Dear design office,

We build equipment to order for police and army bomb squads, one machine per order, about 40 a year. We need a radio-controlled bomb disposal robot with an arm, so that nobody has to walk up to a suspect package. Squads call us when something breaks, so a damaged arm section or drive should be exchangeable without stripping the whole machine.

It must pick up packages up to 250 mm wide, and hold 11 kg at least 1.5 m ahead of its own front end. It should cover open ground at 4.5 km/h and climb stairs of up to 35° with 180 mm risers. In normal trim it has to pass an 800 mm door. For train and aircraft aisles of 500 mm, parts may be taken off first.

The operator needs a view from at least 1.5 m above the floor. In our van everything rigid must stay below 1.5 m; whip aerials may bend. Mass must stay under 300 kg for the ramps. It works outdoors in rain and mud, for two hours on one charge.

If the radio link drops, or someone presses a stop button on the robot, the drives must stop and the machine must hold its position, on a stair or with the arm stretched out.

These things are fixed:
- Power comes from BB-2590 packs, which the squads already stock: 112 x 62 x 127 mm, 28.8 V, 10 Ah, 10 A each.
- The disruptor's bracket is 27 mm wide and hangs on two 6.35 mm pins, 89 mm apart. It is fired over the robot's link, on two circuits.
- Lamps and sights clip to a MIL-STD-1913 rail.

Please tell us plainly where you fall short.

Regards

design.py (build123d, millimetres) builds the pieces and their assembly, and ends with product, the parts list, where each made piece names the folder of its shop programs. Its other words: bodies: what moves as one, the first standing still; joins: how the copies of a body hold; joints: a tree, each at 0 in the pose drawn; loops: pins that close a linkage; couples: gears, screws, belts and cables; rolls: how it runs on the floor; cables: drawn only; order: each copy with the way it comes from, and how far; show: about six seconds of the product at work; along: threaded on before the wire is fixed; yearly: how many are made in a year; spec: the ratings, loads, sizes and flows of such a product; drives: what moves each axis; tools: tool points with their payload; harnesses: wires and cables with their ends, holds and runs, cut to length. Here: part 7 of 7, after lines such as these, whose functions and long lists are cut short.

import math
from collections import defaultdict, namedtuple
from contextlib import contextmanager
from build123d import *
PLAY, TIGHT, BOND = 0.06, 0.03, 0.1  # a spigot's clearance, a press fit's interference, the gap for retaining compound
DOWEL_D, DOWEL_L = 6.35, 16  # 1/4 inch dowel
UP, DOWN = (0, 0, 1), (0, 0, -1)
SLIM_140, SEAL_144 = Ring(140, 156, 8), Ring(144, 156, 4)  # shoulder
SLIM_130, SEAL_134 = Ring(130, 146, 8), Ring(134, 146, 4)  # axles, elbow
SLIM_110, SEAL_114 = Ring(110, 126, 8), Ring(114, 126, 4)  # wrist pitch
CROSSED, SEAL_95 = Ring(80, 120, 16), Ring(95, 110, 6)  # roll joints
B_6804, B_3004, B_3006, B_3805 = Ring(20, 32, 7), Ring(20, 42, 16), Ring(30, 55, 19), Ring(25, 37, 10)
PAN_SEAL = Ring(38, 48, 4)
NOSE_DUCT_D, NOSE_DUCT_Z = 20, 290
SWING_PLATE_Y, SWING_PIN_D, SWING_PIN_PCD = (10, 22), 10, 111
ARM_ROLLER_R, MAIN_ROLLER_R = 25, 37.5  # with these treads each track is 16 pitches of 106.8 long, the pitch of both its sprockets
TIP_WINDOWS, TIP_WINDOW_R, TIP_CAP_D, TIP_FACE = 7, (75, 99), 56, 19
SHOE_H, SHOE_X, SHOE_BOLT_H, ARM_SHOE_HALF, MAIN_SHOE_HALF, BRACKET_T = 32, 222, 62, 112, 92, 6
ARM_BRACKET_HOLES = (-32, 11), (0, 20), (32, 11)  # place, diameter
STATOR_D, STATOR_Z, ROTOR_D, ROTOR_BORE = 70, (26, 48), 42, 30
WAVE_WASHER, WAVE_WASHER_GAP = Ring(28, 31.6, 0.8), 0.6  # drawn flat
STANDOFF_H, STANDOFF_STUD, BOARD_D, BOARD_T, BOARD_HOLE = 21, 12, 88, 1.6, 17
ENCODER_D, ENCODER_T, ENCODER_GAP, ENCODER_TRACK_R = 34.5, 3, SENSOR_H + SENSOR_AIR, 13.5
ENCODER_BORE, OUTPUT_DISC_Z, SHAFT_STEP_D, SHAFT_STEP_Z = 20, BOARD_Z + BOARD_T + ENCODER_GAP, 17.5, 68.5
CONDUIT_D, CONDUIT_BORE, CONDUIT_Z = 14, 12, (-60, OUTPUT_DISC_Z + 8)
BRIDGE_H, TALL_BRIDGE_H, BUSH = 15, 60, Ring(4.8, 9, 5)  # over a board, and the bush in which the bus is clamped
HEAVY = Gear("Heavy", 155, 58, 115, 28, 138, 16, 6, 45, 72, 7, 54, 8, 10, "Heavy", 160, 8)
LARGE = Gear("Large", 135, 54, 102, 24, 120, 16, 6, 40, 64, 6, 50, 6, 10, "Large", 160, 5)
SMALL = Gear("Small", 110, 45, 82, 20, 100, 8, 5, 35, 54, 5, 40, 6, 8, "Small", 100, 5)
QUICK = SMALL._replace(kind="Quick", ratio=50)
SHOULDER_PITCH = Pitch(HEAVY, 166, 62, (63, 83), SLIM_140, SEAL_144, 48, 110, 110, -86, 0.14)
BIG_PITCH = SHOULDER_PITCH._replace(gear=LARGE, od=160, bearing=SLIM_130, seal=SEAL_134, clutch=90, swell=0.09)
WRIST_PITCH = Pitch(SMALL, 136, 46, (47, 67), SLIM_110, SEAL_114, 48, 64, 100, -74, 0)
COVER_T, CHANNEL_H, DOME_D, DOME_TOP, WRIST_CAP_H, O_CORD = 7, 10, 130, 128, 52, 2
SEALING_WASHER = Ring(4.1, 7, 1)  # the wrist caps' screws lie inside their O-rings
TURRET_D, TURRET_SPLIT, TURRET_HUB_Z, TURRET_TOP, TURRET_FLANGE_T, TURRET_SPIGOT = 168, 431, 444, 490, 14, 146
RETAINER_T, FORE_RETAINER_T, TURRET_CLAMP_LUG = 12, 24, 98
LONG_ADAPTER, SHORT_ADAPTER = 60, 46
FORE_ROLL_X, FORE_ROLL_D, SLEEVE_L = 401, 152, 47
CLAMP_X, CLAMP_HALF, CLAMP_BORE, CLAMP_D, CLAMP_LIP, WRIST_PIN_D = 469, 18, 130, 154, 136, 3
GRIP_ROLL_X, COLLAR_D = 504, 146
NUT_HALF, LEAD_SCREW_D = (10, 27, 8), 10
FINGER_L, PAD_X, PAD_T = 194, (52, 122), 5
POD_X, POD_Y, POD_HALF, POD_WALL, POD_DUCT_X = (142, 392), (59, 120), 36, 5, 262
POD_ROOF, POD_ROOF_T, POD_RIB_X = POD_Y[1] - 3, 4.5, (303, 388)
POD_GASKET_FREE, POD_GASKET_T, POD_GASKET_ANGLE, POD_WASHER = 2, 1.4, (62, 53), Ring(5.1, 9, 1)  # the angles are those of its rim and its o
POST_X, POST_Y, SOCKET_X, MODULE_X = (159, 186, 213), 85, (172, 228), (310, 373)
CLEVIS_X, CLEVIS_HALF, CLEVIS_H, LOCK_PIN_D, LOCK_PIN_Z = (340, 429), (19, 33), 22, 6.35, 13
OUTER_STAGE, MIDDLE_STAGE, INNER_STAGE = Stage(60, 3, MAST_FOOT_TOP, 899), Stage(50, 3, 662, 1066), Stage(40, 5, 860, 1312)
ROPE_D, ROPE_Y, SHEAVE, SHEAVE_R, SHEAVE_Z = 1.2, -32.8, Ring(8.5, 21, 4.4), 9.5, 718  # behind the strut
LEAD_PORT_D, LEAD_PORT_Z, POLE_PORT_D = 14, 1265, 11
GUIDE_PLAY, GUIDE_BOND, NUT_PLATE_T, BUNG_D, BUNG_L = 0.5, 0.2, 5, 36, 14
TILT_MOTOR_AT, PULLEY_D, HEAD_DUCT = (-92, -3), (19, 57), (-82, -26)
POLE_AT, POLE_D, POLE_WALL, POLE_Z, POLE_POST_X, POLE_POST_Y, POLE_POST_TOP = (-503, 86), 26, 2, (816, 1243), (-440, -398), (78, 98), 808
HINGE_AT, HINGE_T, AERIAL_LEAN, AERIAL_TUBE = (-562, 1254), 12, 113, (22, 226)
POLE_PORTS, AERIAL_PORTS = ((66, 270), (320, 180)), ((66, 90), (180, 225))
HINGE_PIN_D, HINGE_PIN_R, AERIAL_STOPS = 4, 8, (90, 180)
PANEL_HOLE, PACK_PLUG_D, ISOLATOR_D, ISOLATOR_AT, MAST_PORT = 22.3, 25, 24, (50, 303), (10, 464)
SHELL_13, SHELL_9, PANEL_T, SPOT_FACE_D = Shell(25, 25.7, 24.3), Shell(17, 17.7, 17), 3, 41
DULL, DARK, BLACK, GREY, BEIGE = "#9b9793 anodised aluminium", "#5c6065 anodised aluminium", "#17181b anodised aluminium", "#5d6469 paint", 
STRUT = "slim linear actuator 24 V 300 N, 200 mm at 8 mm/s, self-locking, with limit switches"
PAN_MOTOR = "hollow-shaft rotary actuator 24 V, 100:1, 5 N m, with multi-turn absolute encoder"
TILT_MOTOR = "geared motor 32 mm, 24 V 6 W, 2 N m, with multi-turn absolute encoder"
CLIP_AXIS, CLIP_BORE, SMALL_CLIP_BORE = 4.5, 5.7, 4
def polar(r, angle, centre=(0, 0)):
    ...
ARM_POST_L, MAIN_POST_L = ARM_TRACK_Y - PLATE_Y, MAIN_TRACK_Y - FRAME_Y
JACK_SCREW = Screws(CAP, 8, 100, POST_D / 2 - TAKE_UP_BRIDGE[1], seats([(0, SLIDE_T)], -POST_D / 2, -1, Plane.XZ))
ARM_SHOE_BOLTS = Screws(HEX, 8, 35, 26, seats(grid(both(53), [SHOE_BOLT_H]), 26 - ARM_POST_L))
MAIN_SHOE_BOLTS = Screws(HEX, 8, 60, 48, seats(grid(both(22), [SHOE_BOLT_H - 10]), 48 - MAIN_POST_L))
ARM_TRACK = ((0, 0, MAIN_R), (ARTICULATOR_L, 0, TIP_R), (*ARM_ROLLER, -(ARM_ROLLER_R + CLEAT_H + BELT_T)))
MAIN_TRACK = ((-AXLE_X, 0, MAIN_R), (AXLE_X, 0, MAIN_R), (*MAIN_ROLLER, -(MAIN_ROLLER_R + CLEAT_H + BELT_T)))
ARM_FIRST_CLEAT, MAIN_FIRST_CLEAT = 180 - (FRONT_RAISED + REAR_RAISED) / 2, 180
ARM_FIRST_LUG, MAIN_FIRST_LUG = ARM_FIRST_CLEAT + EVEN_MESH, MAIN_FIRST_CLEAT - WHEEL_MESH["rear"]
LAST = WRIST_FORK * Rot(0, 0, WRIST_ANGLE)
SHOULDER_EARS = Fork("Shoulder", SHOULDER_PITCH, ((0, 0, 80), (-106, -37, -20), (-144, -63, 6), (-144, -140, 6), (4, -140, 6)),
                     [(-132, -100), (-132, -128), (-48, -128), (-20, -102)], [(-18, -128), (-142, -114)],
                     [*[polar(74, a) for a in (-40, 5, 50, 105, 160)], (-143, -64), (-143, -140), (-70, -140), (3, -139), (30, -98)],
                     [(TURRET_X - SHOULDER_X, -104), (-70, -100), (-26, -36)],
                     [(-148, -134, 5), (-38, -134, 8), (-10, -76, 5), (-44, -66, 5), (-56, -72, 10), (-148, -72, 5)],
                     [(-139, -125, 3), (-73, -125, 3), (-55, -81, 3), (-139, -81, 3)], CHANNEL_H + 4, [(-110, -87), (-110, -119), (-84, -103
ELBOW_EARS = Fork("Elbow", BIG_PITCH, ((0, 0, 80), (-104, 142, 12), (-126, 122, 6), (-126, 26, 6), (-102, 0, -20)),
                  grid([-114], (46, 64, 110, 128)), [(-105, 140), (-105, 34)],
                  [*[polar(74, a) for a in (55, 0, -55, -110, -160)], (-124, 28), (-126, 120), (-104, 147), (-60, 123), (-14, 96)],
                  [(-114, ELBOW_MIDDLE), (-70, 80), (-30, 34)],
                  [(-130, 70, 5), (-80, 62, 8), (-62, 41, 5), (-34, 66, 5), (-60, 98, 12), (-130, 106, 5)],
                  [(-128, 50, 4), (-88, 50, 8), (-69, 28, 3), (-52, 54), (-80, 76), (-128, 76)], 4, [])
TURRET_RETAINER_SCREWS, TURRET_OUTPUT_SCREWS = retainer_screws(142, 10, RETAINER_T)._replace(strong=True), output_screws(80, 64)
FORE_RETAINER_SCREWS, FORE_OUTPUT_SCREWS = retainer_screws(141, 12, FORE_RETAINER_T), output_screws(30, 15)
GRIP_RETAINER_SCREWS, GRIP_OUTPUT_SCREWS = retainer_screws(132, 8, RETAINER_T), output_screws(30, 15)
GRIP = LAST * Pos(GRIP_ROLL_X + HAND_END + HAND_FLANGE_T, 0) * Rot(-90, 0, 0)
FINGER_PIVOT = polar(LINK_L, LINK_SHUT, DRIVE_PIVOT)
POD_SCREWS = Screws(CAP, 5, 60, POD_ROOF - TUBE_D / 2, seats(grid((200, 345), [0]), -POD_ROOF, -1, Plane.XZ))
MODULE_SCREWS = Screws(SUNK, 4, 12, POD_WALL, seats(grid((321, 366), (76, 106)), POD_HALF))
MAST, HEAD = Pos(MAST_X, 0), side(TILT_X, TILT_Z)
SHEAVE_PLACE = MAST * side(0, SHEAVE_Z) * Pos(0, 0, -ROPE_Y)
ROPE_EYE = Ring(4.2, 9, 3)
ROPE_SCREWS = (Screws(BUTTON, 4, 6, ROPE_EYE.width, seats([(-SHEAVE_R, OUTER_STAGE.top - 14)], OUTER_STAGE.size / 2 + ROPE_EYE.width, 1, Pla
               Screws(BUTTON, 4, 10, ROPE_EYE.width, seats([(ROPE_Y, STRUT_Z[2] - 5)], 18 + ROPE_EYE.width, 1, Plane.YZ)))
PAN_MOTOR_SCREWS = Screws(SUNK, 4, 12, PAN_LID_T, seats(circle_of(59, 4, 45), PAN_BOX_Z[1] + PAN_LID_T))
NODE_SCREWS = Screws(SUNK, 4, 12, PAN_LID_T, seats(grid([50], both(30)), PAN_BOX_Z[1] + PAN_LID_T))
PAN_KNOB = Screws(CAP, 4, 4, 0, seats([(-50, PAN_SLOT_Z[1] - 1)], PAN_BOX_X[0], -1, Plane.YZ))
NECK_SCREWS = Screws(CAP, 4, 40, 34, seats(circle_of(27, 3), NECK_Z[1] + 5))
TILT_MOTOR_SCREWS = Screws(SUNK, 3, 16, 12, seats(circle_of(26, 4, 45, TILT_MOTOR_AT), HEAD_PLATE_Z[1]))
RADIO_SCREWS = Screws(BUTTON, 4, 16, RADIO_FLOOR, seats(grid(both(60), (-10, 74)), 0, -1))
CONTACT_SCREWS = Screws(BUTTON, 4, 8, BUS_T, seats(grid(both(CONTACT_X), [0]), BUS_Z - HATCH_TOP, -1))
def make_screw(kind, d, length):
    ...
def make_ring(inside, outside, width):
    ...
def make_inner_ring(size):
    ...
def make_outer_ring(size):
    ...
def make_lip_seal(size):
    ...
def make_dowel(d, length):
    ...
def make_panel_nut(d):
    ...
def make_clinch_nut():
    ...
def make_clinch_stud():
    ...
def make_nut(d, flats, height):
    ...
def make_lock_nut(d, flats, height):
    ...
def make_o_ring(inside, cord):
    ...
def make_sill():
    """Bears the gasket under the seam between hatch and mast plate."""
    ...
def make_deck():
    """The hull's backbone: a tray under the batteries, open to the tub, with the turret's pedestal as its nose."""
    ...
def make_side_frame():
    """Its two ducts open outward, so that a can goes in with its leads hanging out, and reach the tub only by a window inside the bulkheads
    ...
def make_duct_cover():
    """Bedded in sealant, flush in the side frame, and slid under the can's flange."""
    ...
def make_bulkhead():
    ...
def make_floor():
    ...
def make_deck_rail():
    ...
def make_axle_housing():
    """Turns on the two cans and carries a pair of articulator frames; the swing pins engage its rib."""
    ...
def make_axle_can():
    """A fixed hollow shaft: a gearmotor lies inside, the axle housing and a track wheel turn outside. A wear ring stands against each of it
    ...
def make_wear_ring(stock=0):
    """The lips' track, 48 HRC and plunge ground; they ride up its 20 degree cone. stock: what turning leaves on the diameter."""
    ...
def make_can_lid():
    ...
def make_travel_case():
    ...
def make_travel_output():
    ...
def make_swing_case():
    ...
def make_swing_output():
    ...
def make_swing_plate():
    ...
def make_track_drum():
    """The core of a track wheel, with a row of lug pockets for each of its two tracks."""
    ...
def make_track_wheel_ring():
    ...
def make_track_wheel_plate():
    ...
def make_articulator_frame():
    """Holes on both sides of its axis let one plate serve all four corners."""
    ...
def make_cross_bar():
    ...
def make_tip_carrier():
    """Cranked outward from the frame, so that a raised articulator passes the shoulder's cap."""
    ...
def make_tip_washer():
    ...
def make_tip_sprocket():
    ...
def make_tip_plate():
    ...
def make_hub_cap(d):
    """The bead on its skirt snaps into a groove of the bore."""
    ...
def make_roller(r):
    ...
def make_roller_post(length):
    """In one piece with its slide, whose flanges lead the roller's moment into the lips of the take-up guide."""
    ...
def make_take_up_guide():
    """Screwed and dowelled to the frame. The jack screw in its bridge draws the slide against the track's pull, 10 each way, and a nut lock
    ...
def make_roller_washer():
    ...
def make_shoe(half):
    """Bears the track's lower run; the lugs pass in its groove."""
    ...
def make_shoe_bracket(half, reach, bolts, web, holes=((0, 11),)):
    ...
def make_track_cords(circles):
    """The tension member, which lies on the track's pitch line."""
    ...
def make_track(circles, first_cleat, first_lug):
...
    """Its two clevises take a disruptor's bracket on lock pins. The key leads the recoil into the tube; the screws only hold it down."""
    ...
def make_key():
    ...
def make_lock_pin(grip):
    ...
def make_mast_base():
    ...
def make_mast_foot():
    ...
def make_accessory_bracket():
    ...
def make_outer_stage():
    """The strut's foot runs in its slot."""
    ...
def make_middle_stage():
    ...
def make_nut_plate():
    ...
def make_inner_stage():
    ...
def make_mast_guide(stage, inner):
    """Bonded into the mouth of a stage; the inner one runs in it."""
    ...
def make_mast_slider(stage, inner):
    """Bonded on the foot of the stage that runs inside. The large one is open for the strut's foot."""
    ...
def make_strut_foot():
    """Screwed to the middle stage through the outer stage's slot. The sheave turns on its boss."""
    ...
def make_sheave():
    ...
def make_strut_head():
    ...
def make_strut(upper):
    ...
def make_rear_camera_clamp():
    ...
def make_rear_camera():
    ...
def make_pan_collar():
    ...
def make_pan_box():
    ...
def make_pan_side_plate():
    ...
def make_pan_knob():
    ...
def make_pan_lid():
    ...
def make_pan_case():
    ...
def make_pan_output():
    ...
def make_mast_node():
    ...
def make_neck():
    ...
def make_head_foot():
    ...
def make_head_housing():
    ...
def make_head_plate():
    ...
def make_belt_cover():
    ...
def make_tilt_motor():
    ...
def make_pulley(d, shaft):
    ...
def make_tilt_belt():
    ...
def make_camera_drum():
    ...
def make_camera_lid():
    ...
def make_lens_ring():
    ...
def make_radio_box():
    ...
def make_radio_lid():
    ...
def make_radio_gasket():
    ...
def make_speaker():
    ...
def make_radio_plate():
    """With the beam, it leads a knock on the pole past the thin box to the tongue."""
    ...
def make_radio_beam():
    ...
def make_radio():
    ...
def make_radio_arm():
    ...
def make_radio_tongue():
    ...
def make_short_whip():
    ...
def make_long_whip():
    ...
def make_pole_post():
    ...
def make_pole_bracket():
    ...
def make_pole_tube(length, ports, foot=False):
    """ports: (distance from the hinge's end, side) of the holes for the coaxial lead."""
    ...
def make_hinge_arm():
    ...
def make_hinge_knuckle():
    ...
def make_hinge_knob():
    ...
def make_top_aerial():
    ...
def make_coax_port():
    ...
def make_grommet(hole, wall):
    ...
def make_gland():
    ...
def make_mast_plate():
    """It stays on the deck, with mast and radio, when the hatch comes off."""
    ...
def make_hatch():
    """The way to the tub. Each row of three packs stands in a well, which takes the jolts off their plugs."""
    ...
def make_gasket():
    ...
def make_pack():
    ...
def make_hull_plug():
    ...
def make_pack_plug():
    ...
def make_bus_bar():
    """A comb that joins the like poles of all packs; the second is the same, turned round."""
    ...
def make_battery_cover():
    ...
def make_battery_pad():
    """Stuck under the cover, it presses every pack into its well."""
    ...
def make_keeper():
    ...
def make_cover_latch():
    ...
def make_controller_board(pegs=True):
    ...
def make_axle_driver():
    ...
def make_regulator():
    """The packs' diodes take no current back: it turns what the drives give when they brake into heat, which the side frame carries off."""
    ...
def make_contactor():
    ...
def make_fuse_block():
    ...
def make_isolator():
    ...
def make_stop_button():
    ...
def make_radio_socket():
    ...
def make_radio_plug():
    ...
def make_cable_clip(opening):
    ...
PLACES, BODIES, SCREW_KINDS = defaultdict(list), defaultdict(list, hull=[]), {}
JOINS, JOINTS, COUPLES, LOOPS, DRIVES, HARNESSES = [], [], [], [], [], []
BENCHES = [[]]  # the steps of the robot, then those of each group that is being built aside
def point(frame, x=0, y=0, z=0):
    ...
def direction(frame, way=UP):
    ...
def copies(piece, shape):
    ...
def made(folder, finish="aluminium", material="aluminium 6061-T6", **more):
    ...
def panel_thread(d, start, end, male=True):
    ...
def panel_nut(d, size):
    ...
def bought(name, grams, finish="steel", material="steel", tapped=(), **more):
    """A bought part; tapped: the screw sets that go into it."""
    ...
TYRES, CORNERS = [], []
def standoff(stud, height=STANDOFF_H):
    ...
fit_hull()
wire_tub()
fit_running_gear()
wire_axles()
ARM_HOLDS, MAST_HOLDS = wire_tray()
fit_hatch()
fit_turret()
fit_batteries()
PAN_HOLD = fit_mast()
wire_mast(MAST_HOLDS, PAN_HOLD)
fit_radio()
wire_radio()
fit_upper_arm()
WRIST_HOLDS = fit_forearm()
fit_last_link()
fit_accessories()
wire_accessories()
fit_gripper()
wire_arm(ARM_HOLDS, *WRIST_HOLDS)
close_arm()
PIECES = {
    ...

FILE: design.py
    "Red post": bought("sealed binding post, red", 8, "#b3202a plastic", "PA6", threads=[panel_thread(7, 0, -7)]),
    "Black post": bought("sealed binding post, black", 8, "black plastic", "PA6", threads=[panel_thread(7, 0, -7)]),
    "Capped socket": bought("jam-nut socket MIL-DTL-38999, shell 9, with cap", 30, "black paint", "aluminium", threads=[panel_thread(17, -PANEL_T, -14)]),
    "Firing module": bought("CAN firing and video module, 18 to 36 V, two isolated channels", 90, "black plastic", "aluminium", [MODULE_SCREWS]),
    "Gripper camera": bought("sealed colour camera with lamp and hood, 24 V 4 W", 320, "black paint", "aluminium"),
    "Side rail": bought("accessory rail MIL-STD-1913, 174 long", 55, "aluminium", "aluminium"),
    "Saddle": made("saddle", DULL),
    "Saddle key": bought("parallel key DIN 6885 A 14 x 9 x 36, stainless", 33, "stainless steel"),
    "Long lock pin": bought("ball-lock pin 1/4 inch x 66 with ring", 30, "blackened steel"),
    "Mast base": made("mast_base"),
    "Mast foot": made("mast_foot"),
    "Accessory bracket": made("accessory_bracket", BLACK, "aluminium 5052-H32"),
    "Outer stage": made("outer_stage", material="aluminium 6063-T6"),
    "Middle stage": made("middle_stage", material="aluminium 6063-T6"),
    "Inner stage": made("inner_stage", material="aluminium 6063-T6"),
    "Large guide": made("large_guide", "white plastic", "PA6"),
    "Small guide": made("small_guide", "white plastic", "PA6"),
    "Large slider": made("large_slider", "black plastic", "PA6"),
    "Small slider": made("small_slider", "black plastic", "PA6"),
    "Nut plate": made("nut_plate", "stainless steel", "stainless steel 304"),
    "Cable bung": bought("slit rubber cable bung for a 36 mm bore, potted with silicone", 18, "black rubber", "rubber EPDM"),
    "Strut foot": made("strut_foot"),
    "Sheave": made("sheave", "black plastic", "acetal (POM)"),
    "Rope eye": bought("swaged eye M4 for a 1.2 mm stainless wire rope 7 x 19", 1.2, "stainless steel"),
    "Strut head": made("strut_head"),
    "Strut rod": bought(STRUT, 320, "black paint"),
    "Strut tube": bought(STRUT, 230, "stainless steel"),
    "Rear camera clamp": made("rear_camera_clamp"),
    "Rear camera": bought("sealed bullet camera with visor, 24 V 2 W", 130, "black paint", "aluminium", threads=[{"male": True, "d": 6, "pitch": 1, "from": [0, 0, 0], "to": [0, 0, -6]}]),
    "Pan collar": made("pan_collar"),
    "Pan box": made("pan_box"),
    "Pan side plate": made("pan_side_plate", material="aluminium 5052-H32"),
    "Pan knob": bought("knurled thumb screw M4 x 4", 16, "stainless steel", "stainless steel 304", threads=[{"male": True, "d": 4, "pitch": 0.7, "from": [0, 0, 0], "to": [0, 0, -PAN_KNOB.length]}]),
    "Pan lid": made("pan_lid"),
    "Pan seal": bought("rotary lip seal 38 x 48 x 4", 4, "black rubber", "rubber NBR"),
    "Pan actuator": bought(PAN_MOTOR, 420, "black paint", tapped=[PAN_MOTOR_SCREWS]),
    "Pan output": bought(PAN_MOTOR, 110, tapped=[NECK_SCREWS]),
    "Mast node": bought("CAN module with terminator, three motor outputs on a supply of their own, a serial port and a video switch, 18 to 36 V, 3 A", 80, "black plastic", "aluminium", [NODE_SCREWS]),
    "Neck": made("neck"),
    "Head foot": made("head_foot"),
    "Head housing": made("head_housing"),
    "Head plate": made("head_plate"),
    "Belt cover": made("belt_cover", BLACK),
    "Tilt motor": bought(TILT_MOTOR, 260, "black paint", tapped=[TILT_MOTOR_SCREWS]),
    "Tilt shaft": bought(TILT_MOTOR, 7),
    "Tilt bearing inner": bought("double-row ball bearing 3805-2RS, 25 x 37 x 10", 13),
    "Tilt bearing outer": bought("double-row ball bearing 3805-2RS, 25 x 37 x 10", 20),
    "Small pulley": bought("timing pulley HTD 3M, 21 teeth, plain bore 6", 6, "aluminium", "aluminium"),
    "Large pulley": bought("timing pulley HTD 3M, 60 teeth, plain bore 25", 45, "aluminium", "aluminium"),
    "Tilt belt": bought("timing belt HTD 309-3M-6", 5, "black rubber", "rubber CR"),
    "Camera drum": made("camera_drum", BLACK),
    "Camera lid": made("camera_lid", BLACK),
    "Zoom camera": bought("colour camera with zoom and focus by serial line, in a sealed can with window, 24 V 4 W", 140, "#10141c plastic", "aluminium"),
    "Lens ring": made("lens_ring", "polished aluminium"),
    "Radio arm": made("radio_arm"),
    "Radio tongue": made("radio_tongue", GREY),
    "Radio box": made("radio_box", GREY, "aluminium 5052-H32"),
    "Radio lid": made("radio_lid", GREY, "aluminium 5052-H32"),
    "Radio gasket": made("radio_gasket", "black rubber", "foam"),
    "Clinch nut": {"bought": "CLINCH M4"},
    "Radio plate": made("radio_plate"),
    "Radio beam": made("radio_beam"),
    "Radio": bought("data, two-way audio and video radio with CAN terminator, 18 to 36 V, 25 W", 750, "black paint", "aluminium", [RADIO_SCREWS]),
    "Speaker": bought("sealed loudspeaker 8 ohm 5 W with microphone", 110, "black plastic", "ABS", threads=[panel_thread(16, 0, -10)]),
    "Short whip": bought("UHF whip aerial on an NMO mount", 130, "blackened steel", threads=[panel_thread(19.05, 0, -8)]),

    "Long whip": bought("VHF whip aerial on an NMO mount", 220, "blackened steel", threads=[panel_thread(19.05, 0, -8)]),
    "Coax port": bought("SMA bulkhead adapter", 5, "brass", "brass", threads=[panel_thread(6.35, 0, -10)]),
    "Mast grommet": bought("rubber grommet for a 14 mm hole", 0.6, "black rubber", "rubber EPDM"),
    "Pole grommet": bought("rubber grommet for an 11 mm hole", 0.4, "black rubber", "rubber EPDM"),
    "Gland": bought("cable gland M16", 20, "nickel", "brass", threads=[panel_thread(16, 0, -8)]),
    "Short lock pin": bought("ball-lock pin 1/4 inch x 28 with ring", 22, "stainless steel"),
    "Pole post": made("pole_post", GREY),
    "Pole bracket": made("pole_bracket", BLACK, "aluminium 7075-T6"),
    "Pole": made("pole", GREY),
    "Hinge arm": made("hinge_arm"),
    "Hinge stop pin": bought("hardened dowel pin 4 x 16", 1.6),
    "Hinge knuckle": made("hinge_knuckle"),
    "Hinge knob": bought("knurled clamping knob M8 x 24", 25, "black plastic", threads=[{"male": True, "d": 8, "pitch": 1.25, "from": [0, 0, -HINGE_T], "to": [0, 0, -2 * HINGE_T]}]),
    "Aerial tube": made("aerial_tube", GREY),
    "Top aerial": bought("video aerial 2.4 GHz with push-in foot", 60, "#4a4f57 plastic", "ABS"),
    "Hatch": made("hatch"),
    "Mast plate": made("mast_plate"),
    "Sill": made("sill"),
    "Gasket": made("gasket", "black rubber", "rubber EPDM"),
    "Battery": bought("lithium-ion pack BB-2590, 28.8 V 10 Ah, with protection and thermistor", 1400, "#8c7552 plastic", "ABS"),
    "Pack plug": bought("panel plug for the floating socket of a BB-2590, with ideal diode and screw terminals, 10 A", 15, "black plastic", "PBT-GF30", [CONTACT_SCREWS]),
    "Bus bar": made("bus_bar", "copper", "copper"),
    "Battery cover": made("battery_cover", material="aluminium 5052-H32"),
    "Battery pad": made("battery_pad", "black rubber", "foam"),
    "Clinch stud": {"bought": "STUD M4x10", "finish": "stainless steel"},
    "Lock nut": {"bought": "ISO10511 M4", "finish": "stainless steel"},
    "Latch keeper": made("latch_keeper"),
    "Cover latch": bought("over-centre draw latch", 45, "brass"),
    "Controller board": made("controller_board", "green", "FR4"),
    "Floor standoff": standoff(6),
    "Axle driver": bought("dual brushless motor driver 60 V, 2 x 60 A, CAN with terminator, with Hall and encoder inputs, brake outputs and a built-in tilt sensor", 450, "black paint", "aluminium"),
    "Shunt regulator": bought("brake chopper with its 1 ohm resistor, opens at 35 V, 1.2 kW peak, 600 W on a heat sink", 520, "aluminium", "aluminium"),
    "Contactor": bought("sealed contactor 150 A, coil 18 to 36 V, 5 W", 200, "black plastic", "PA6"),
    "Fuse block": bought("fuse block with cage terminals: main fuse 125 A, branches 2 x 70 A, 20 A and 10 A", 250, "black plastic", "PA6"),
    "Hull plug": bought("battery connector Anderson SB175, with crimp contacts for 25 mm2", 110, "#b3202a plastic", "PC"),
    "Isolator": bought("battery isolator switch 150 A", 140, "#b3202a plastic", "PA6", threads=[panel_thread(ISOLATOR_D, 0, -16)]),
    "Stop button": bought("latching emergency stop switch 22 mm, 48 V 3 A", 50, "#b3202a plastic", "PA6", threads=[panel_thread(22, 0, -16)]),
    "Radio socket": bought("jam-nut socket MIL-DTL-38999, shell 13", 30, "#4b4e40 paint", "aluminium", threads=[panel_thread(25, -PANEL_T, -14), panel_thread(22, 3, 19)]),
    "Radio plug": bought("angled plug MIL-DTL-38999, shell 13, with coupling nut", 70, "#4b4e40 paint", "aluminium", threads=[panel_thread(22, 9, 19, False)]),
    "Panel nut M25": panel_nut(25, "M25 x 1"),
    "Panel nut M24": panel_nut(24, "M24 x 1.5"),
    "Panel nut M22": panel_nut(22, "M22 x 1"),
    "Panel nut M17": panel_nut(17, "M17 x 1"),
    "Panel nut M16": panel_nut(16, "M16 x 1.5"),
    "Panel nut M7": panel_nut(7, "M7 x 0.75"),
    "Panel nut NMO": panel_nut(19.05, "3/4-24"),
    "Panel nut SMA": panel_nut(6.35, "1/4-36"),
    "Cable clip": bought("adhesive cable clip 6 mm", 0.4, "black plastic", "PA6"),
    "Small cable clip": bought("adhesive cable clip 4 mm", 0.4, "black plastic", "PA6"),
    **{name: {"bought": f"{s.kind} M{s.d}x{s.length}" + " 12.9" * s.strong, "finish": "zinc steel" if s.strong else "stainless steel"} for name, s in SCREW_KINDS.items()},
}

if __name__ == "__main__":
    assembly = Compound(children=[
        *copies("Deck", make_deck()),  # Deck
        *copies("Side frame", make_side_frame()),  # Side frame
        *copies("Duct cover", make_duct_cover()),  # Duct cover
        *copies("Bulkhead", make_bulkhead()),  # Bulkhead
        *copies("Floor", make_floor()),  # Floor
        *copies("Deck rail", make_deck_rail()),  # Deck rail
        *copies("Breather", make_ring(0, NOSE_DUCT_D - BOND, 10)),  # Breather
        *copies("Axle housing", make_axle_housing()),  # Axle housing
        *copies("Axle can", make_axle_can()),  # Axle can
        *copies("Wear ring", make_wear_ring()),  # Wear ring
        *copies("Can lid", make_can_lid()),  # Can lid
        *copies("Travel gearmotor", make_travel_case()),  # Travel gearmotor
        *copies("Travel output", make_travel_output()),  # Travel output
        *copies("Swing gearmotor", make_swing_case()),  # Swing gearmotor
        *copies("Swing output", make_swing_output()),  # Swing output
        *copies("Swing plate", make_swing_plate()),  # Swing plate
        *copies("Swing pin", make_dowel(SWING_PIN_D, 24)),  # Swing pin
        *copies("Swing magnet", make_ring(0, 15, 3)),  # Swing magnet
        *copies("Swing sensor", make_ring(0, 30, 22)),  # Swing sensor
        *copies("Slim bearing 130 inner", make_inner_ring(SLIM_130)),  # Slim bearing 130 inner
        *copies("Slim bearing 130 outer", make_outer_ring(SLIM_130)),  # Slim bearing 130 outer
        *copies("Lip seal 134", make_lip_seal(SEAL_134)),  # Lip seal 134
        *copies("Track drum", make_track_drum()),  # Track drum
        *copies("Track wheel ring", make_track_wheel_ring()),  # Track wheel ring
        *copies("Track wheel plate", make_track_wheel_plate()),  # Track wheel plate
        *copies("Articulator frame", make_articulator_frame()),  # Articulator frame
        *copies("Cross bar", make_cross_bar()),  # Cross bar
        *copies("Tip carrier", make_tip_carrier()),  # Tip carrier
        *copies("Tip washer", make_tip_washer()),  # Tip washer
        *copies("Tip sprocket", make_tip_sprocket()),  # Tip sprocket
        *copies("Tip sprocket plate", make_tip_plate()),  # Tip sprocket plate
        *copies("Sprocket nut", make_lock_nut(6, 10, 7)),  # Sprocket nut
        *copies("Tip bearing inner", make_inner_ring(B_3006)),  # Tip bearing inner
        *copies("Tip bearing outer", make_outer_ring(B_3006)),  # Tip bearing outer
        *copies("Tip cap", make_hub_cap(TIP_CAP_D)),  # Tip cap
        *copies("Arm roller", make_roller(ARM_ROLLER_R)),  # Arm roller
        *copies("Main roller", make_roller(MAIN_ROLLER_R)),  # Main roller
        *copies("Roller bearing inner", make_inner_ring(B_3004)),  # Roller bearing inner
        *copies("Roller bearing outer", make_outer_ring(B_3004)),  # Roller bearing outer
        *copies("Short roller post", make_roller_post(ARM_POST_L)),  # Short roller post
        *copies("Long roller post", make_roller_post(MAIN_POST_L)),  # Long roller post
        *copies("Take-up guide", make_take_up_guide()),  # Take-up guide
        *copies("Jack screw", make_screw(*JACK_SCREW[:3])),  # Jack screw
        *copies("Collar nut", make_lock_nut(8, 13, 9.2)),  # Collar nut
        *copies("Jam nut", make_nut(8, 13, 6.8)),  # Jam nut
        *copies("Roller washer", make_roller_washer()),  # Roller washer
        *copies("Roller cap", make_hub_cap(B_3004.od)),  # Roller cap
        *copies("Arm shoe", make_shoe(ARM_SHOE_HALF)),  # Arm shoe
        *copies("Main shoe", make_shoe(MAIN_SHOE_HALF)),  # Main shoe
        *copies("Arm shoe bracket", make_shoe_bracket(ARM_SHOE_HALF, ARM_POST_L, ARM_SHOE_BOLTS, 88, ARM_BRACKET_HOLES)),  # Arm shoe bracket
        *copies("Main shoe bracket", make_shoe_bracket(MAIN_SHOE_HALF, MAIN_POST_L, MAIN_SHOE_BOLTS, 46)),  # Main shoe bracket
        *copies("Articulator track", make_track(ARM_TRACK, ARM_FIRST_CLEAT, ARM_FIRST_LUG)),  # Articulator track
        *copies("Articulator track cords", make_track_cords(ARM_TRACK)),  # Articulator track cords
        *copies("Main track", make_track(MAIN_TRACK, MAIN_FIRST_CLEAT, MAIN_FIRST_LUG)),  # Main track
        *copies("Main track cords", make_track_cords(MAIN_TRACK)),  # Main track cords
        *copies("Stub axle", make_stub_axle()),  # Stub axle
        *copies("Wheel hub", make_wheel_hub()),  # Wheel hub
        *copies("Rim", make_rim()),  # Rim
        *copies("Tyre", make_tyre()),  # Tyre
        *copies("Valve", make_valve()),  # Valve
        *copies("Latch base", make_latch_base()),  # Latch base
        *copies("Latch lever", make_latch_lever()),  # Latch lever
        *copies("Latch grip", make_latch_grip()),  # Latch grip
        *copies("Dowel", make_dowel(DOWEL_D, DOWEL_L)),  # Dowel
        *copies("Heavy motor housing", make_motor_housing(HEAVY)),  # Heavy motor housing
        *copies("Large motor housing", make_motor_housing(LARGE)),  # Large motor housing
        *copies("Small motor housing", make_motor_housing(SMALL)),  # Small motor housing
        *copies("Motor end plate", make_motor_end_plate()),  # Motor end plate
        *copies("Motor shaft", make_motor_shaft()),  # Motor shaft
        *copies("Motor bearing inner", make_motor_bearing(B_6804.bore, 0)),  # Motor bearing inner
        *copies("Motor bearing outer", make_motor_bearing(B_6804.od, 0.05)),  # Motor bearing outer
        *copies("Wave washer", make_ring(*WAVE_WASHER)),  # Wave washer
        *copies("Stator", make_ring(ROTOR_D + 1, STATOR_D - 0.04, STATOR_Z[1] - STATOR_Z[0])),  # Stator
        *copies("Rotor", make_ring(ROTOR_BORE, ROTOR_D, STATOR_Z[1] - STATOR_Z[0] - 3)),  # Rotor
        *copies("Ring gear", make_ring_gear()),  # Ring gear
        *copies("Sun gear", make_sun_gear()),  # Sun gear
        *copies("Planet carrier", make_planet_carrier()),  # Planet carrier
        *copies("Heavy ring gear", make_ring_gear(True)),  # Heavy ring gear
        *copies("Heavy sun gear", make_sun_gear()),  # Heavy sun gear
        *copies("Heavy planet carrier", make_planet_carrier(True)),  # Heavy planet carrier
        *copies("Heavy wave generator", make_wave_generator(HEAVY)),  # Heavy wave generator
        *copies("Heavy flexspline", make_flexspline(HEAVY)),  # Heavy flexspline
        *copies("Heavy circular spline", make_circular_spline(HEAVY)),  # Heavy circular spline
        *copies("Large wave generator", make_wave_generator(LARGE)),  # Large wave generator
        *copies("Large flexspline", make_flexspline(LARGE)),  # Large flexspline
        *copies("Large circular spline", make_circular_spline(LARGE)),  # Large circular spline
        *copies("Small wave generator", make_wave_generator(SMALL)),  # Small wave generator
        *copies("Small flexspline", make_flexspline(SMALL)),  # Small flexspline
        *copies("Small circular spline", make_circular_spline(SMALL)),  # Small circular spline
        *copies("Quick wave generator", make_wave_generator(QUICK)),  # Quick wave generator
        *copies("Quick flexspline", make_flexspline(QUICK)),  # Quick flexspline
        *copies("Quick circular spline", make_circular_spline(QUICK)),  # Quick circular spline
        *copies("Circlip", make_circlip()),  # Circlip
        *copies("Brake", make_brake_body()),  # Brake
        *copies("Brake disc", make_brake_disc()),  # Brake disc
        *copies("Encoder ring", make_ring(ENCODER_BORE, ENCODER_D, ENCODER_T)),  # Encoder ring
        *copies("Motor encoder hub", make_motor_encoder_hub()),  # Motor encoder hub
        *copies("Output encoder hub", make_output_encoder_hub()),  # Output encoder hub
        *copies("Standoff", make_standoff(STANDOFF_STUD)),  # Standoff
        *copies("Joint board", make_joint_board()),  # Joint board
        *copies("Bridge standoff", make_standoff(8, BRIDGE_H)),  # Bridge standoff
        *copies("Tall bridge standoff", make_standoff(8, TALL_BRIDGE_H)),  # Tall bridge standoff
        *copies("Bus bridge", make_bus_bridge()),  # Bus bridge
        *copies("Flange bridge", make_flange_bridge()),  # Flange bridge
        *copies("Strain relief", make_strain_relief()),  # Strain relief
        *copies("Conduit", make_conduit(CONDUIT_Z[0])),  # Conduit
        *copies("Long conduit", make_conduit(BIG_PITCH.conduit)),  # Long conduit
        *copies("Wrist conduit", make_conduit(WRIST_PITCH.conduit)),  # Wrist conduit
        *copies("Heavy pitch hub", make_pitch_hub(SHOULDER_PITCH)),  # Heavy pitch hub
        *copies("Large pitch hub", make_pitch_hub(BIG_PITCH)),  # Large pitch hub
        *copies("Small pitch hub", make_pitch_hub(WRIST_PITCH)),  # Small pitch hub
        *copies("Large roll hub", make_roll_hub(LARGE)),  # Large roll hub
        *copies("Small roll hub", make_roll_hub(SMALL)),  # Small roll hub
        *copies("Heavy clutch ring", make_clutch_ring(SHOULDER_PITCH)),  # Heavy clutch ring
        *copies("Large clutch ring", make_clutch_ring(BIG_PITCH)),  # Large clutch ring
        *copies("Small clutch ring", make_clutch_ring(WRIST_PITCH)),  # Small clutch ring
        *copies("Slim bearing 140 inner", make_inner_ring(SLIM_140)),  # Slim bearing 140 inner
        *copies("Slim bearing 140 outer", make_outer_ring(SLIM_140)),  # Slim bearing 140 outer
        *copies("Lip seal 144", make_lip_seal(SEAL_144)),  # Lip seal 144
        *copies("Slim bearing 110 inner", make_inner_ring(SLIM_110)),  # Slim bearing 110 inner
        *copies("Slim bearing 110 outer", make_outer_ring(SLIM_110)),  # Slim bearing 110 outer
        *copies("Lip seal 114", make_lip_seal(SEAL_114)),  # Lip seal 114
        *copies("Crossed roller bearing inner", make_inner_ring(CROSSED)),  # Crossed roller bearing inner
        *copies("Crossed roller bearing outer", make_outer_ring(CROSSED)),  # Crossed roller bearing outer
        *copies("Lip seal 95", make_lip_seal(SEAL_95)),  # Lip seal 95
        *copies("Slip ring plate", make_slip_ring_plate()),  # Slip ring plate
        *copies("Slip ring", make_slip_ring_case()),  # Slip ring
        *copies("Slip ring rotor", make_ring(0, CONDUIT_BORE - BOND, 22)),  # Slip ring rotor
        *copies("Turret base", make_turret_base()),  # Turret base
        *copies("Turret housing", make_turret_housing()),  # Turret housing
        *copies("Turret clamp", make_turret_clamp()),  # Turret clamp
        *copies("Turret retainer", make_retainer(TURRET_D, RETAINER_T, TURRET_RETAINER_SCREWS)),  # Turret retainer
        *copies("Turret top", make_turret_top()),  # Turret top
        *copies("Shoulder block", make_shoulder_block()),  # Shoulder block
        *copies("Shoulder ear right", make_ear(SHOULDER_EARS, True)),  # Shoulder ear right
        *copies("Shoulder ear left", make_ear(SHOULDER_EARS, False)),  # Shoulder ear left
        *copies("Shoulder cover right", make_cover(SHOULDER_EARS, True)),  # Shoulder cover right
        *copies("Shoulder cover left", make_cover(SHOULDER_EARS, False)),  # Shoulder cover left
        *copies("Shoulder drum", make_shoulder_drum()),  # Shoulder drum
        *copies("Shoulder spacer", make_shoulder_spacer()),  # Shoulder spacer
        *copies("Dome", make_dome()),  # Dome
        *copies("Dome O-ring", make_o_ring(DOME_D - 3.6, O_CORD)),  # Dome O-ring
        *copies("Long adapter", make_adapter(LONG_ADAPTER)),  # Long adapter
        *copies("Short adapter", make_adapter(SHORT_ADAPTER)),  # Short adapter
        *copies("Upper tube", make_upper_tube()),  # Upper tube
        *copies("Elbow flange", make_elbow_flange()),  # Elbow flange
        *copies("Elbow block", make_elbow_block()),  # Elbow block
        *copies("Bumper bracket", make_bumper_bracket()),  # Bumper bracket
        *copies("Bumper", make_bumper()),  # Bumper
        *copies("Elbow ear right", make_ear(ELBOW_EARS, True)),  # Elbow ear right
        *copies("Elbow ear left", make_ear(ELBOW_EARS, False)),  # Elbow ear left
        *copies("Elbow cover right", make_cover(ELBOW_EARS, True)),  # Elbow cover right
        *copies("Elbow cover left", make_cover(ELBOW_EARS, False)),  # Elbow cover left
        *copies("Elbow drum", make_elbow_drum()),  # Elbow drum
        *copies("Forearm tube", make_forearm_tube()),  # Forearm tube
        *copies("Forearm roll housing", make_forearm_roll_housing()),  # Forearm roll housing
        *copies("Roll sleeve", make_roll_sleeve()),  # Roll sleeve
        *copies("Forearm roll retainer", make_retainer(FORE_ROLL_D + 2, FORE_RETAINER_T, FORE_RETAINER_SCREWS)),  # Forearm roll retainer
        *copies("Roll flange", make_roll_flange()),  # Roll flange
        *copies("Clamp half right", make_clamp_half(True)),  # Clamp half right
        *copies("Clamp half left", make_clamp_half(False)),  # Clamp half left
        *copies("Wrist pin", make_dowel(WRIST_PIN_D, DOWEL_L)),  # Wrist pin
        *copies("Wrist block", make_wrist_block()),  # Wrist block
        *copies("Wrist ear right", make_wrist_ear(True)),  # Wrist ear right
        *copies("Wrist ear left", make_wrist_ear(False)),  # Wrist ear left
        *copies("Wrist cap", make_wrist_cap()),  # Wrist cap
        *copies("Wrist O-ring", make_o_ring(120, O_CORD)),  # Wrist O-ring
        *copies("Sealing washer", make_ring(*SEALING_WASHER)),  # Sealing washer
        *copies("Wrist drum", make_wrist_drum()),  # Wrist drum
        *copies("Last tube", make_last_tube()),  # Last tube
        *copies("Gripper roll housing", make_gripper_roll_housing()),  # Gripper roll housing
        *copies("Gripper roll retainer", make_retainer(COLLAR_D, RETAINER_T, GRIP_RETAINER_SCREWS)),  # Gripper roll retainer
        *copies("Hand base", make_hand_base()),  # Hand base
        *copies("Hand flange", make_hand_flange()),  # Hand flange
        *copies("Grip motor", make_grip_motor()),  # Grip motor
        *copies("Lead screw", make_ring(0, LEAD_SCREW_D, 127)),  # Lead screw
        *copies("Gripper body", make_gripper_body()),  # Gripper body
        *copies("Gripper lid", make_gripper_lid()),  # Gripper lid
        *copies("Gripper nut", make_gripper_nut()),  # Gripper nut
        *copies("Crank shaft", make_crank_shaft()),  # Crank shaft
        *copies("Crank", make_crank()),  # Crank
        *copies("Drive link", make_finger_link(True)),  # Drive link
        *copies("Idler link", make_finger_link(False)),  # Idler link
        *copies("Shoulder screw", make_shoulder_screw()),  # Shoulder screw
        *copies("Finger", make_finger()),  # Finger
        *copies("Finger pad", make_finger_pad()),  # Finger pad
        *copies("Accessory housing", make_pod()),  # Accessory housing
        *copies("Housing gasket", make_pod_gasket()),  # Housing gasket
        *copies("Housing spacer", make_ring(5.3, 10, POD_SCREWS.grip - POD_ROOF_T)),  # Housing spacer
        *copies("Housing washer", make_ring(*POD_WASHER)),  # Housing washer
        *copies("Socket lid", make_pod_lid()),  # Socket lid
        *copies("Post panel", make_pod_panel()),  # Post panel
        *copies("Red post", make_binding_post()),  # Red post
        *copies("Black post", make_binding_post()),  # Black post
        *copies("Capped socket", make_capped_socket()),  # Capped socket
        *copies("Firing module", make_pod_module()),  # Firing module
        *copies("Gripper camera", make_grip_camera()),  # Gripper camera
        *copies("Side rail", make_side_rail()),  # Side rail
        *copies("Saddle", make_saddle()),  # Saddle
        *copies("Saddle key", make_key()),  # Saddle key
        *copies("Long lock pin", make_lock_pin(2 * CLEVIS_HALF[1])),  # Long lock pin
        *copies("Mast base", make_mast_base()),  # Mast base
        *copies("Mast foot", make_mast_foot()),  # Mast foot
        *copies("Accessory bracket", make_accessory_bracket()),  # Accessory bracket
        *copies("Outer stage", make_outer_stage()),  # Outer stage
        *copies("Middle stage", make_middle_stage()),  # Middle stage
        *copies("Inner stage", make_inner_stage()),  # Inner stage
        *copies("Large guide", make_mast_guide(OUTER_STAGE, MIDDLE_STAGE)),  # Large guide
        *copies("Small guide", make_mast_guide(MIDDLE_STAGE, INNER_STAGE)),  # Small guide
        *copies("Large slider", make_mast_slider(OUTER_STAGE, MIDDLE_STAGE)),  # Large slider
        *copies("Small slider", make_mast_slider(MIDDLE_STAGE, INNER_STAGE)),  # Small slider
        *copies("Nut plate", make_nut_plate()),  # Nut plate
        *copies("Cable bung", make_ring(CLIP_BORE - 0.5, BUNG_D + 2, BUNG_L)),  # Cable bung
        *copies("Strut foot", make_strut_foot()),  # Strut foot
        *copies("Sheave", make_sheave()),  # Sheave
        *copies("Rope eye", make_ring(*ROPE_EYE)),  # Rope eye
        *copies("Strut head", make_strut_head()),  # Strut head
        *copies("Strut rod", make_strut(False)),  # Strut rod
        *copies("Strut tube", make_strut(True)),  # Strut tube
        *copies("Rear camera clamp", make_rear_camera_clamp()),  # Rear camera clamp
        *copies("Rear camera", make_rear_camera()),  # Rear camera
        *copies("Pan collar", make_pan_collar()),  # Pan collar
        *copies("Pan box", make_pan_box()),  # Pan box
        *copies("Pan side plate", make_pan_side_plate()),  # Pan side plate
        *copies("Pan knob", make_pan_knob()),  # Pan knob
        *copies("Pan lid", make_pan_lid()),  # Pan lid
        *copies("Pan seal", make_lip_seal(PAN_SEAL)),  # Pan seal
        *copies("Pan actuator", make_pan_case()),  # Pan actuator
        *copies("Pan output", make_pan_output()),  # Pan output
        *copies("Mast node", make_mast_node()),  # Mast node
        *copies("Neck", make_neck()),  # Neck
        *copies("Head foot", make_head_foot()),  # Head foot
        *copies("Head housing", make_head_housing()),  # Head housing
        *copies("Head plate", make_head_plate()),  # Head plate
        *copies("Belt cover", make_belt_cover()),  # Belt cover
        *copies("Tilt motor", make_tilt_motor()),  # Tilt motor
        *copies("Tilt shaft", make_ring(0, 6, 31)),  # Tilt shaft
        *copies("Tilt bearing inner", make_inner_ring(B_3805)),  # Tilt bearing inner
        *copies("Tilt bearing outer", make_outer_ring(B_3805)),  # Tilt bearing outer
        *copies("Small pulley", make_pulley(PULLEY_D[0], 6)),  # Small pulley
        *copies("Large pulley", make_pulley(PULLEY_D[1], B_3805.bore)),  # Large pulley
        *copies("Tilt belt", make_tilt_belt()),  # Tilt belt
        *copies("Camera drum", make_camera_drum()),  # Camera drum
        *copies("Camera lid", make_camera_lid()),  # Camera lid
        *copies("Zoom camera", make_ring(0, 40, 45)),  # Zoom camera
        *copies("Lens ring", make_lens_ring()),  # Lens ring
        *copies("Radio arm", make_radio_arm()),  # Radio arm
        *copies("Radio tongue", make_radio_tongue()),  # Radio tongue
        *copies("Radio box", make_radio_box()),  # Radio box
        *copies("Radio lid", make_radio_lid()),  # Radio lid
        *copies("Radio gasket", make_radio_gasket()),  # Radio gasket
        *copies("Clinch nut", make_clinch_nut()),  # Clinch nut
        *copies("Radio plate", make_radio_plate()),  # Radio plate
        *copies("Radio beam", make_radio_beam()),  # Radio beam
        *copies("Radio", make_radio()),  # Radio
        *copies("Speaker", make_speaker()),  # Speaker
        *copies("Short whip", make_short_whip()),  # Short whip
        *copies("Long whip", make_long_whip()),  # Long whip
        *copies("Coax port", make_coax_port()),  # Coax port
        *copies("Mast grommet", make_grommet(LEAD_PORT_D, INNER_STAGE.wall)),  # Mast grommet
        *copies("Pole grommet", make_grommet(POLE_PORT_D, 3.5)),  # Pole grommet
        *copies("Gland", make_gland()),  # Gland
        *copies("Short lock pin", make_lock_pin(28)),  # Short lock pin
        *copies("Pole post", make_pole_post()),  # Pole post
        *copies("Pole bracket", make_pole_bracket()),  # Pole bracket
        *copies("Pole", make_pole_tube(POLE_Z[1] - POLE_Z[0], POLE_PORTS, True)),  # Pole

        *copies("Hinge arm", make_hinge_arm()),  # Hinge arm
        *copies("Hinge stop pin", make_dowel(HINGE_PIN_D, DOWEL_L)),  # Hinge stop pin
        *copies("Hinge knuckle", make_hinge_knuckle()),  # Hinge knuckle
        *copies("Hinge knob", make_hinge_knob()),  # Hinge knob
        *copies("Aerial tube", make_pole_tube(AERIAL_TUBE[1] - AERIAL_TUBE[0], AERIAL_PORTS)),  # Aerial tube
        *copies("Top aerial", make_top_aerial()),  # Top aerial
        *copies("Hatch", make_hatch()),  # Hatch
        *copies("Mast plate", make_mast_plate()),  # Mast plate
        *copies("Sill", make_sill()),  # Sill
        *copies("Gasket", make_gasket()),  # Gasket
        *copies("Battery", make_pack()),  # Battery
        *copies("Pack plug", make_pack_plug()),  # Pack plug
        *copies("Bus bar", make_bus_bar()),  # Bus bar
        *copies("Battery cover", make_battery_cover()),  # Battery cover
        *copies("Battery pad", make_battery_pad()),  # Battery pad
        *copies("Clinch stud", make_clinch_stud()),  # Clinch stud
        *copies("Lock nut", make_lock_nut(4, 7, 5)),  # Lock nut
        *copies("Latch keeper", make_keeper()),  # Latch keeper
        *copies("Cover latch", make_cover_latch()),  # Cover latch
        *copies("Controller board", make_controller_board()),  # Controller board
        *copies("Floor standoff", make_standoff(6)),  # Floor standoff
        *copies("Axle driver", make_axle_driver()),  # Axle driver
        *copies("Shunt regulator", make_regulator()),  # Shunt regulator
        *copies("Contactor", make_contactor()),  # Contactor
        *copies("Fuse block", make_fuse_block()),  # Fuse block
        *copies("Hull plug", make_hull_plug()),  # Hull plug
        *copies("Isolator", make_isolator()),  # Isolator
        *copies("Stop button", make_stop_button()),  # Stop button
        *copies("Radio socket", make_radio_socket()),  # Radio socket
        *copies("Radio plug", make_radio_plug()),  # Radio plug
        *copies("Panel nut M25", make_panel_nut(25)),  # Panel nut M25
        *copies("Panel nut M24", make_panel_nut(24)),  # Panel nut M24
        *copies("Panel nut M22", make_panel_nut(22)),  # Panel nut M22
        *copies("Panel nut M17", make_panel_nut(17)),  # Panel nut M17
        *copies("Panel nut M16", make_panel_nut(16)),  # Panel nut M16
        *copies("Panel nut M7", make_panel_nut(7)),  # Panel nut M7
        *copies("Panel nut NMO", make_panel_nut(19.05)),  # Panel nut NMO
        *copies("Panel nut SMA", make_panel_nut(6.35)),  # Panel nut SMA
        *copies("Cable clip", make_cable_clip(CLIP_BORE)),  # Cable clip
        *copies("Small cable clip", make_cable_clip(SMALL_CLIP_BORE)),  # Small cable clip
        *copies("Countersunk screw M3x10", make_screw("ISO10642", 3, 10)),  # Countersunk screw M3x10
        *copies("Countersunk screw M3x12", make_screw("ISO10642", 3, 12)),  # Countersunk screw M3x12
        *copies("Countersunk screw M3x16", make_screw("ISO10642", 3, 16)),  # Countersunk screw M3x16
        *copies("Countersunk screw M4x12", make_screw("ISO10642", 4, 12)),  # Countersunk screw M4x12
        *copies("Countersunk screw M4x16", make_screw("ISO10642", 4, 16)),  # Countersunk screw M4x16
        *copies("Countersunk screw M4x20", make_screw("ISO10642", 4, 20)),  # Countersunk screw M4x20
        *copies("Countersunk screw M5x12", make_screw("ISO10642", 5, 12)),  # Countersunk screw M5x12
        *copies("Countersunk screw M5x16", make_screw("ISO10642", 5, 16)),  # Countersunk screw M5x16
        *copies("Countersunk screw M5x20", make_screw("ISO10642", 5, 20)),  # Countersunk screw M5x20
        *copies("Countersunk screw M5x30", make_screw("ISO10642", 5, 30)),  # Countersunk screw M5x30
        *copies("Countersunk screw M6x16", make_screw("ISO10642", 6, 16)),  # Countersunk screw M6x16
        *copies("Countersunk screw M6x20", make_screw("ISO10642", 6, 20)),  # Countersunk screw M6x20
        *copies("Countersunk screw M8x25", make_screw("ISO10642", 8, 25)),  # Countersunk screw M8x25
        *copies("Bolt M8x16", make_screw("ISO4017", 8, 16)),  # Bolt M8x16
        *copies("Bolt M8x35", make_screw("ISO4017", 8, 35)),  # Bolt M8x35
        *copies("Bolt M8x60", make_screw("ISO4017", 8, 60)),  # Bolt M8x60
        *copies("Set screw M2x4", make_screw("ISO4026", 2, 4)),  # Set screw M2x4
        *copies("Cap screw M3x8", make_screw("ISO4762", 3, 8)),  # Cap screw M3x8
        *copies("Cap screw M3x16", make_screw("ISO4762", 3, 16)),  # Cap screw M3x16
        *copies("Cap screw M3x20", make_screw("ISO4762", 3, 20)),  # Cap screw M3x20
        *copies("Cap screw M4x8", make_screw("ISO4762", 4, 8)),  # Cap screw M4x8
        *copies("Cap screw M4x10", make_screw("ISO4762", 4, 10)),  # Cap screw M4x10
        *copies("Cap screw M4x16", make_screw("ISO4762", 4, 16)),  # Cap screw M4x16
        *copies("Cap screw M4x20", make_screw("ISO4762", 4, 20)),  # Cap screw M4x20
        *copies("Cap screw M4x25", make_screw("ISO4762", 4, 25)),  # Cap screw M4x25
        *copies("Cap screw M4x30", make_screw("ISO4762", 4, 30)),  # Cap screw M4x30
        *copies("Cap screw M4x35", make_screw("ISO4762", 4, 35)),  # Cap screw M4x35
        *copies("Cap screw M4x40", make_screw("ISO4762", 4, 40)),  # Cap screw M4x40
        *copies("Cap screw M5x12", make_screw("ISO4762", 5, 12)),  # Cap screw M5x12
        *copies("Cap screw M5x16", make_screw("ISO4762", 5, 16)),  # Cap screw M5x16
        *copies("Cap screw M5x30", make_screw("ISO4762", 5, 30)),  # Cap screw M5x30
        *copies("Cap screw M5x35", make_screw("ISO4762", 5, 35)),  # Cap screw M5x35
        *copies("Cap screw M5x60", make_screw("ISO4762", 5, 60)),  # Cap screw M5x60
        *copies("Cap screw M6x20", make_screw("ISO4762", 6, 20)),  # Cap screw M6x20
        *copies("Cap screw M6x25", make_screw("ISO4762", 6, 25)),  # Cap screw M6x25
        *copies("Cap screw M6x30", make_screw("ISO4762", 6, 30)),  # Cap screw M6x30
        *copies("Cap screw M6x40", make_screw("ISO4762", 6, 40)),  # Cap screw M6x40
        *copies("Cap screw M8x16", make_screw("ISO4762", 8, 16)),  # Cap screw M8x16
        *copies("Cap screw M8x20", make_screw("ISO4762", 8, 20)),  # Cap screw M8x20
        *copies("Cap screw M8x25", make_screw("ISO4762", 8, 25)),  # Cap screw M8x25
        *copies("Cap screw M8x30", make_screw("ISO4762", 8, 30)),  # Cap screw M8x30
        *copies("Cap screw M8x80", make_screw("ISO4762", 8, 80)),  # Cap screw M8x80
        *copies("Cap screw M10x25", make_screw("ISO4762", 10, 25)),  # Cap screw M10x25
        *copies("High-tensile screw M5x16", make_screw("ISO4762", 5, 16)),  # High-tensile screw M5x16
        *copies("High-tensile screw M5x35", make_screw("ISO4762", 5, 35)),  # High-tensile screw M5x35
        *copies("High-tensile screw M6x16", make_screw("ISO4762", 6, 16)),  # High-tensile screw M6x16
        *copies("High-tensile screw M6x20", make_screw("ISO4762", 6, 20)),  # High-tensile screw M6x20
        *copies("High-tensile screw M6x40", make_screw("ISO4762", 6, 40)),  # High-tensile screw M6x40
        *copies("High-tensile screw M6x45", make_screw("ISO4762", 6, 45)),  # High-tensile screw M6x45
        *copies("High-tensile screw M6x70", make_screw("ISO4762", 6, 70)),  # High-tensile screw M6x70
        *copies("High-tensile screw M8x20", make_screw("ISO4762", 8, 20)),  # High-tensile screw M8x20
        *copies("High-tensile screw M8x30", make_screw("ISO4762", 8, 30)),  # High-tensile screw M8x30
        *copies("High-tensile screw M8x80", make_screw("ISO4762", 8, 80)),  # High-tensile screw M8x80
        *copies("High-tensile screw M10x20", make_screw("ISO4762", 10, 20)),  # High-tensile screw M10x20
        *copies("Button screw M3x4", make_screw("ISO7380", 3, 4)),  # Button screw M3x4
        *copies("Button screw M3x6", make_screw("ISO7380", 3, 6)),  # Button screw M3x6
        *copies("Button screw M3x12", make_screw("ISO7380", 3, 12)),  # Button screw M3x12
        *copies("Button screw M3x20", make_screw("ISO7380", 3, 20)),  # Button screw M3x20
        *copies("Button screw M4x5", make_screw("ISO7380", 4, 5)),  # Button screw M4x5
        *copies("Button screw M4x6", make_screw("ISO7380", 4, 6)),  # Button screw M4x6
        *copies("Button screw M4x8", make_screw("ISO7380", 4, 8)),  # Button screw M4x8
        *copies("Button screw M4x10", make_screw("ISO7380", 4, 10)),  # Button screw M4x10
        *copies("Button screw M4x16", make_screw("ISO7380", 4, 16)),  # Button screw M4x16
        *copies("Button screw M4x20", make_screw("ISO7380", 4, 20)),  # Button screw M4x20
        *copies("Button screw M4x35", make_screw("ISO7380", 4, 35)),  # Button screw M4x35
        *copies("Button screw M5x10", make_screw("ISO7380", 5, 10)),  # Button screw M5x10
        *copies("Button screw M5x16", make_screw("ISO7380", 5, 16)),  # Button screw M5x16
        *copies("Button screw M5x20", make_screw("ISO7380", 5, 20)),  # Button screw M5x20
        *copies("Button screw M6x16", make_screw("ISO7380", 6, 16)),  # Button screw M6x16
        *copies("Button screw M6x20", make_screw("ISO7380", 6, 20)),  # Button screw M6x20
        *copies("Button screw M8x10", make_screw("ISO7380", 8, 10)),  # Button screw M8x10
    ])

product = {
    "name": "Tracked bomb disposal robot",
    "yearly": 40,
    "pieces": PIECES,
    "bodies": BODIES,
    # All screws take a sealing threadlocker, and the flat joints of hull, arm and head a liquid gasket; neither is listed
    "joins": JOINS,
    # Ranges are those of each joint by itself; the controller keeps the arm off mast, hull and articulators.
    "joints": JOINTS,
    "loops": LOOPS,
    "couples": COUPLES,
    # Arm: rated is at most the strain-wave set's limit for average torque; a pitch joint's peak is what its clutch ring slips at.
    # The shoulder's motor gives 1.25 x 8 x 160 x 0.95 x 0.72 = 1090 N m, and 990 with a cold set; its rated 750 takes 9.6 A at most.
    "drives": DRIVES,
    # Stretched level with its payload, the arm asks 710 N m of the shoulder. Turned to the side, the controller keeps that load within 1.6 m of the turret on wheels and 1.1 m on tracks.
    "tools": [{"on": "Finger-1", "at": point(GRIP, FINGER_PIVOT[0] + PAD_X[1]), "payload_kg": 11}],
    "rolls": {"along": [1, 0, 0], "wheels": TYRES},
    # Supply: nine packs in parallel give 28.8 V (33.6 V when full) and 90 A; bus bars, the hatch's plug, isolator, then the fuse block's 125 A fuse, all on 25 mm2.
    # +28V_SWITCHED, behind the contactor, feeds every drive: each axle driver (70 A fuse, for 40 A of travel and 12 A of swing), and the controller's J1 (20 A), from there +28V_DRIVE (12 A) on the arm's bus and, beside it, +28V_MAST (4 A) on the mast's.
    # The shunt regulator on that rail takes braking current from 35 V up: 330 J from a stop at full speed, 600 W down a stair.
    # The shoulder alone draws 8 A at full load and speed, both travel motors 80 A; the controller slows the joints to hold the arm to 9 A, and the robot to the packs' 90 A.
    # +28V, not switched (5 A): controller, cameras and logic of the mast node, radio, and the contactor's coil (1 A), which the stop button and the controller each break.
    # Each axle driver runs a travel and a swing motor, frees their brakes, and reads their Hall sensors and encoders and the swing sensor on 5 V. It also tells the controller the hull's tilt.
    # Each joint board makes 12, 5 and 3.3 V, runs its motor (J3), chops the supply to 24 V for its brake (J4, 1 A fuse), and reads both nonius discs. The grip motor, behind the slip ring, and the firing module sit on the same bus.
    # The mast node runs strut, pan and tilt, reads their absolute encoders, feeds both cameras and works zoom and focus. The radio works the loudspeaker and microphone.
    # Three CAN lines, each ended by 120 ohm at both ends: controller to grip motor, mast node to radio, front to rear axle driver. A relay gives the radio the arm's or the mast's video pair.
    "harnesses": HARNESSES,
    # The mast's rope, which carries 80 N and breaks at 1 kN, and the lanyards of the sockets' caps
    "cables": [{"d": ROPE_D, "finish": "stainless steel", "through": [
        ["hull", point(MAST, -SHEAVE_R, ROPE_Y, ROPE_SCREWS[0].seats[0].position.Z - 4), list(DOWN)],
        *[["mast middle", point(SHEAVE_PLACE, *polar(SHEAVE_R, angle)), direction(SHEAVE_PLACE, polar(1, angle + 90))] for angle in (180, 270, 360)],
        ["mast", point(Pos(-ROPE_EYE.width / 2, 0, -4) * MAST * ROPE_SCREWS[1].seats[0]), list(UP)]]}] +
              [{"d": 1.2, "finish": "stainless steel", "through": [["last link", point(LAST, x + 3.5, POD_Y[1] + 25), direction(LAST, (1, 0, 0))],
                                                                  ["last link", point(LAST, end, POD_Y[1] + 1.7, -26), direction(LAST, (0, -1, 0))]]} for x, end in zip(SOCKET_X, (199, 287))],
    "order": BENCHES[0],
    "show": [
        {"move": {"roll": 300, "front articulators": -38, "rear articulators": -35, "pan": 25, "tilt": -25, "gripper": 30}, "seconds": 1.5},
        {"move": {"turret": 15, "shoulder": -40, "elbow": 18, "wrist pitch": -15, "mast lift": -110}, "seconds": 1.5},
        {"move": {"gripper": 6}, "seconds": 0.6},
        {"move": {"shoulder": -15, "elbow": 45, "wrist pitch": 20, "turret": -35, "pan": -30, "tilt": 5, "mast lift": 70}, "seconds": 1.6},
        {"move": {"forearm roll": 90, "gripper roll": 180}, "seconds": 1},
        {"move": {"roll": 0, "turret": 0, "shoulder": 0, "elbow": 0, "forearm roll": 0, "wrist pitch": 0, "gripper roll": 0, "gripper": 0, "pan": 0, "tilt": 0,
                  "mast lift": 0, "front articulators": 0, "rear articulators": 0}, "seconds": 1.8},
    ],
    "spec": {"grams": 250000, "volts": 28.8},
}
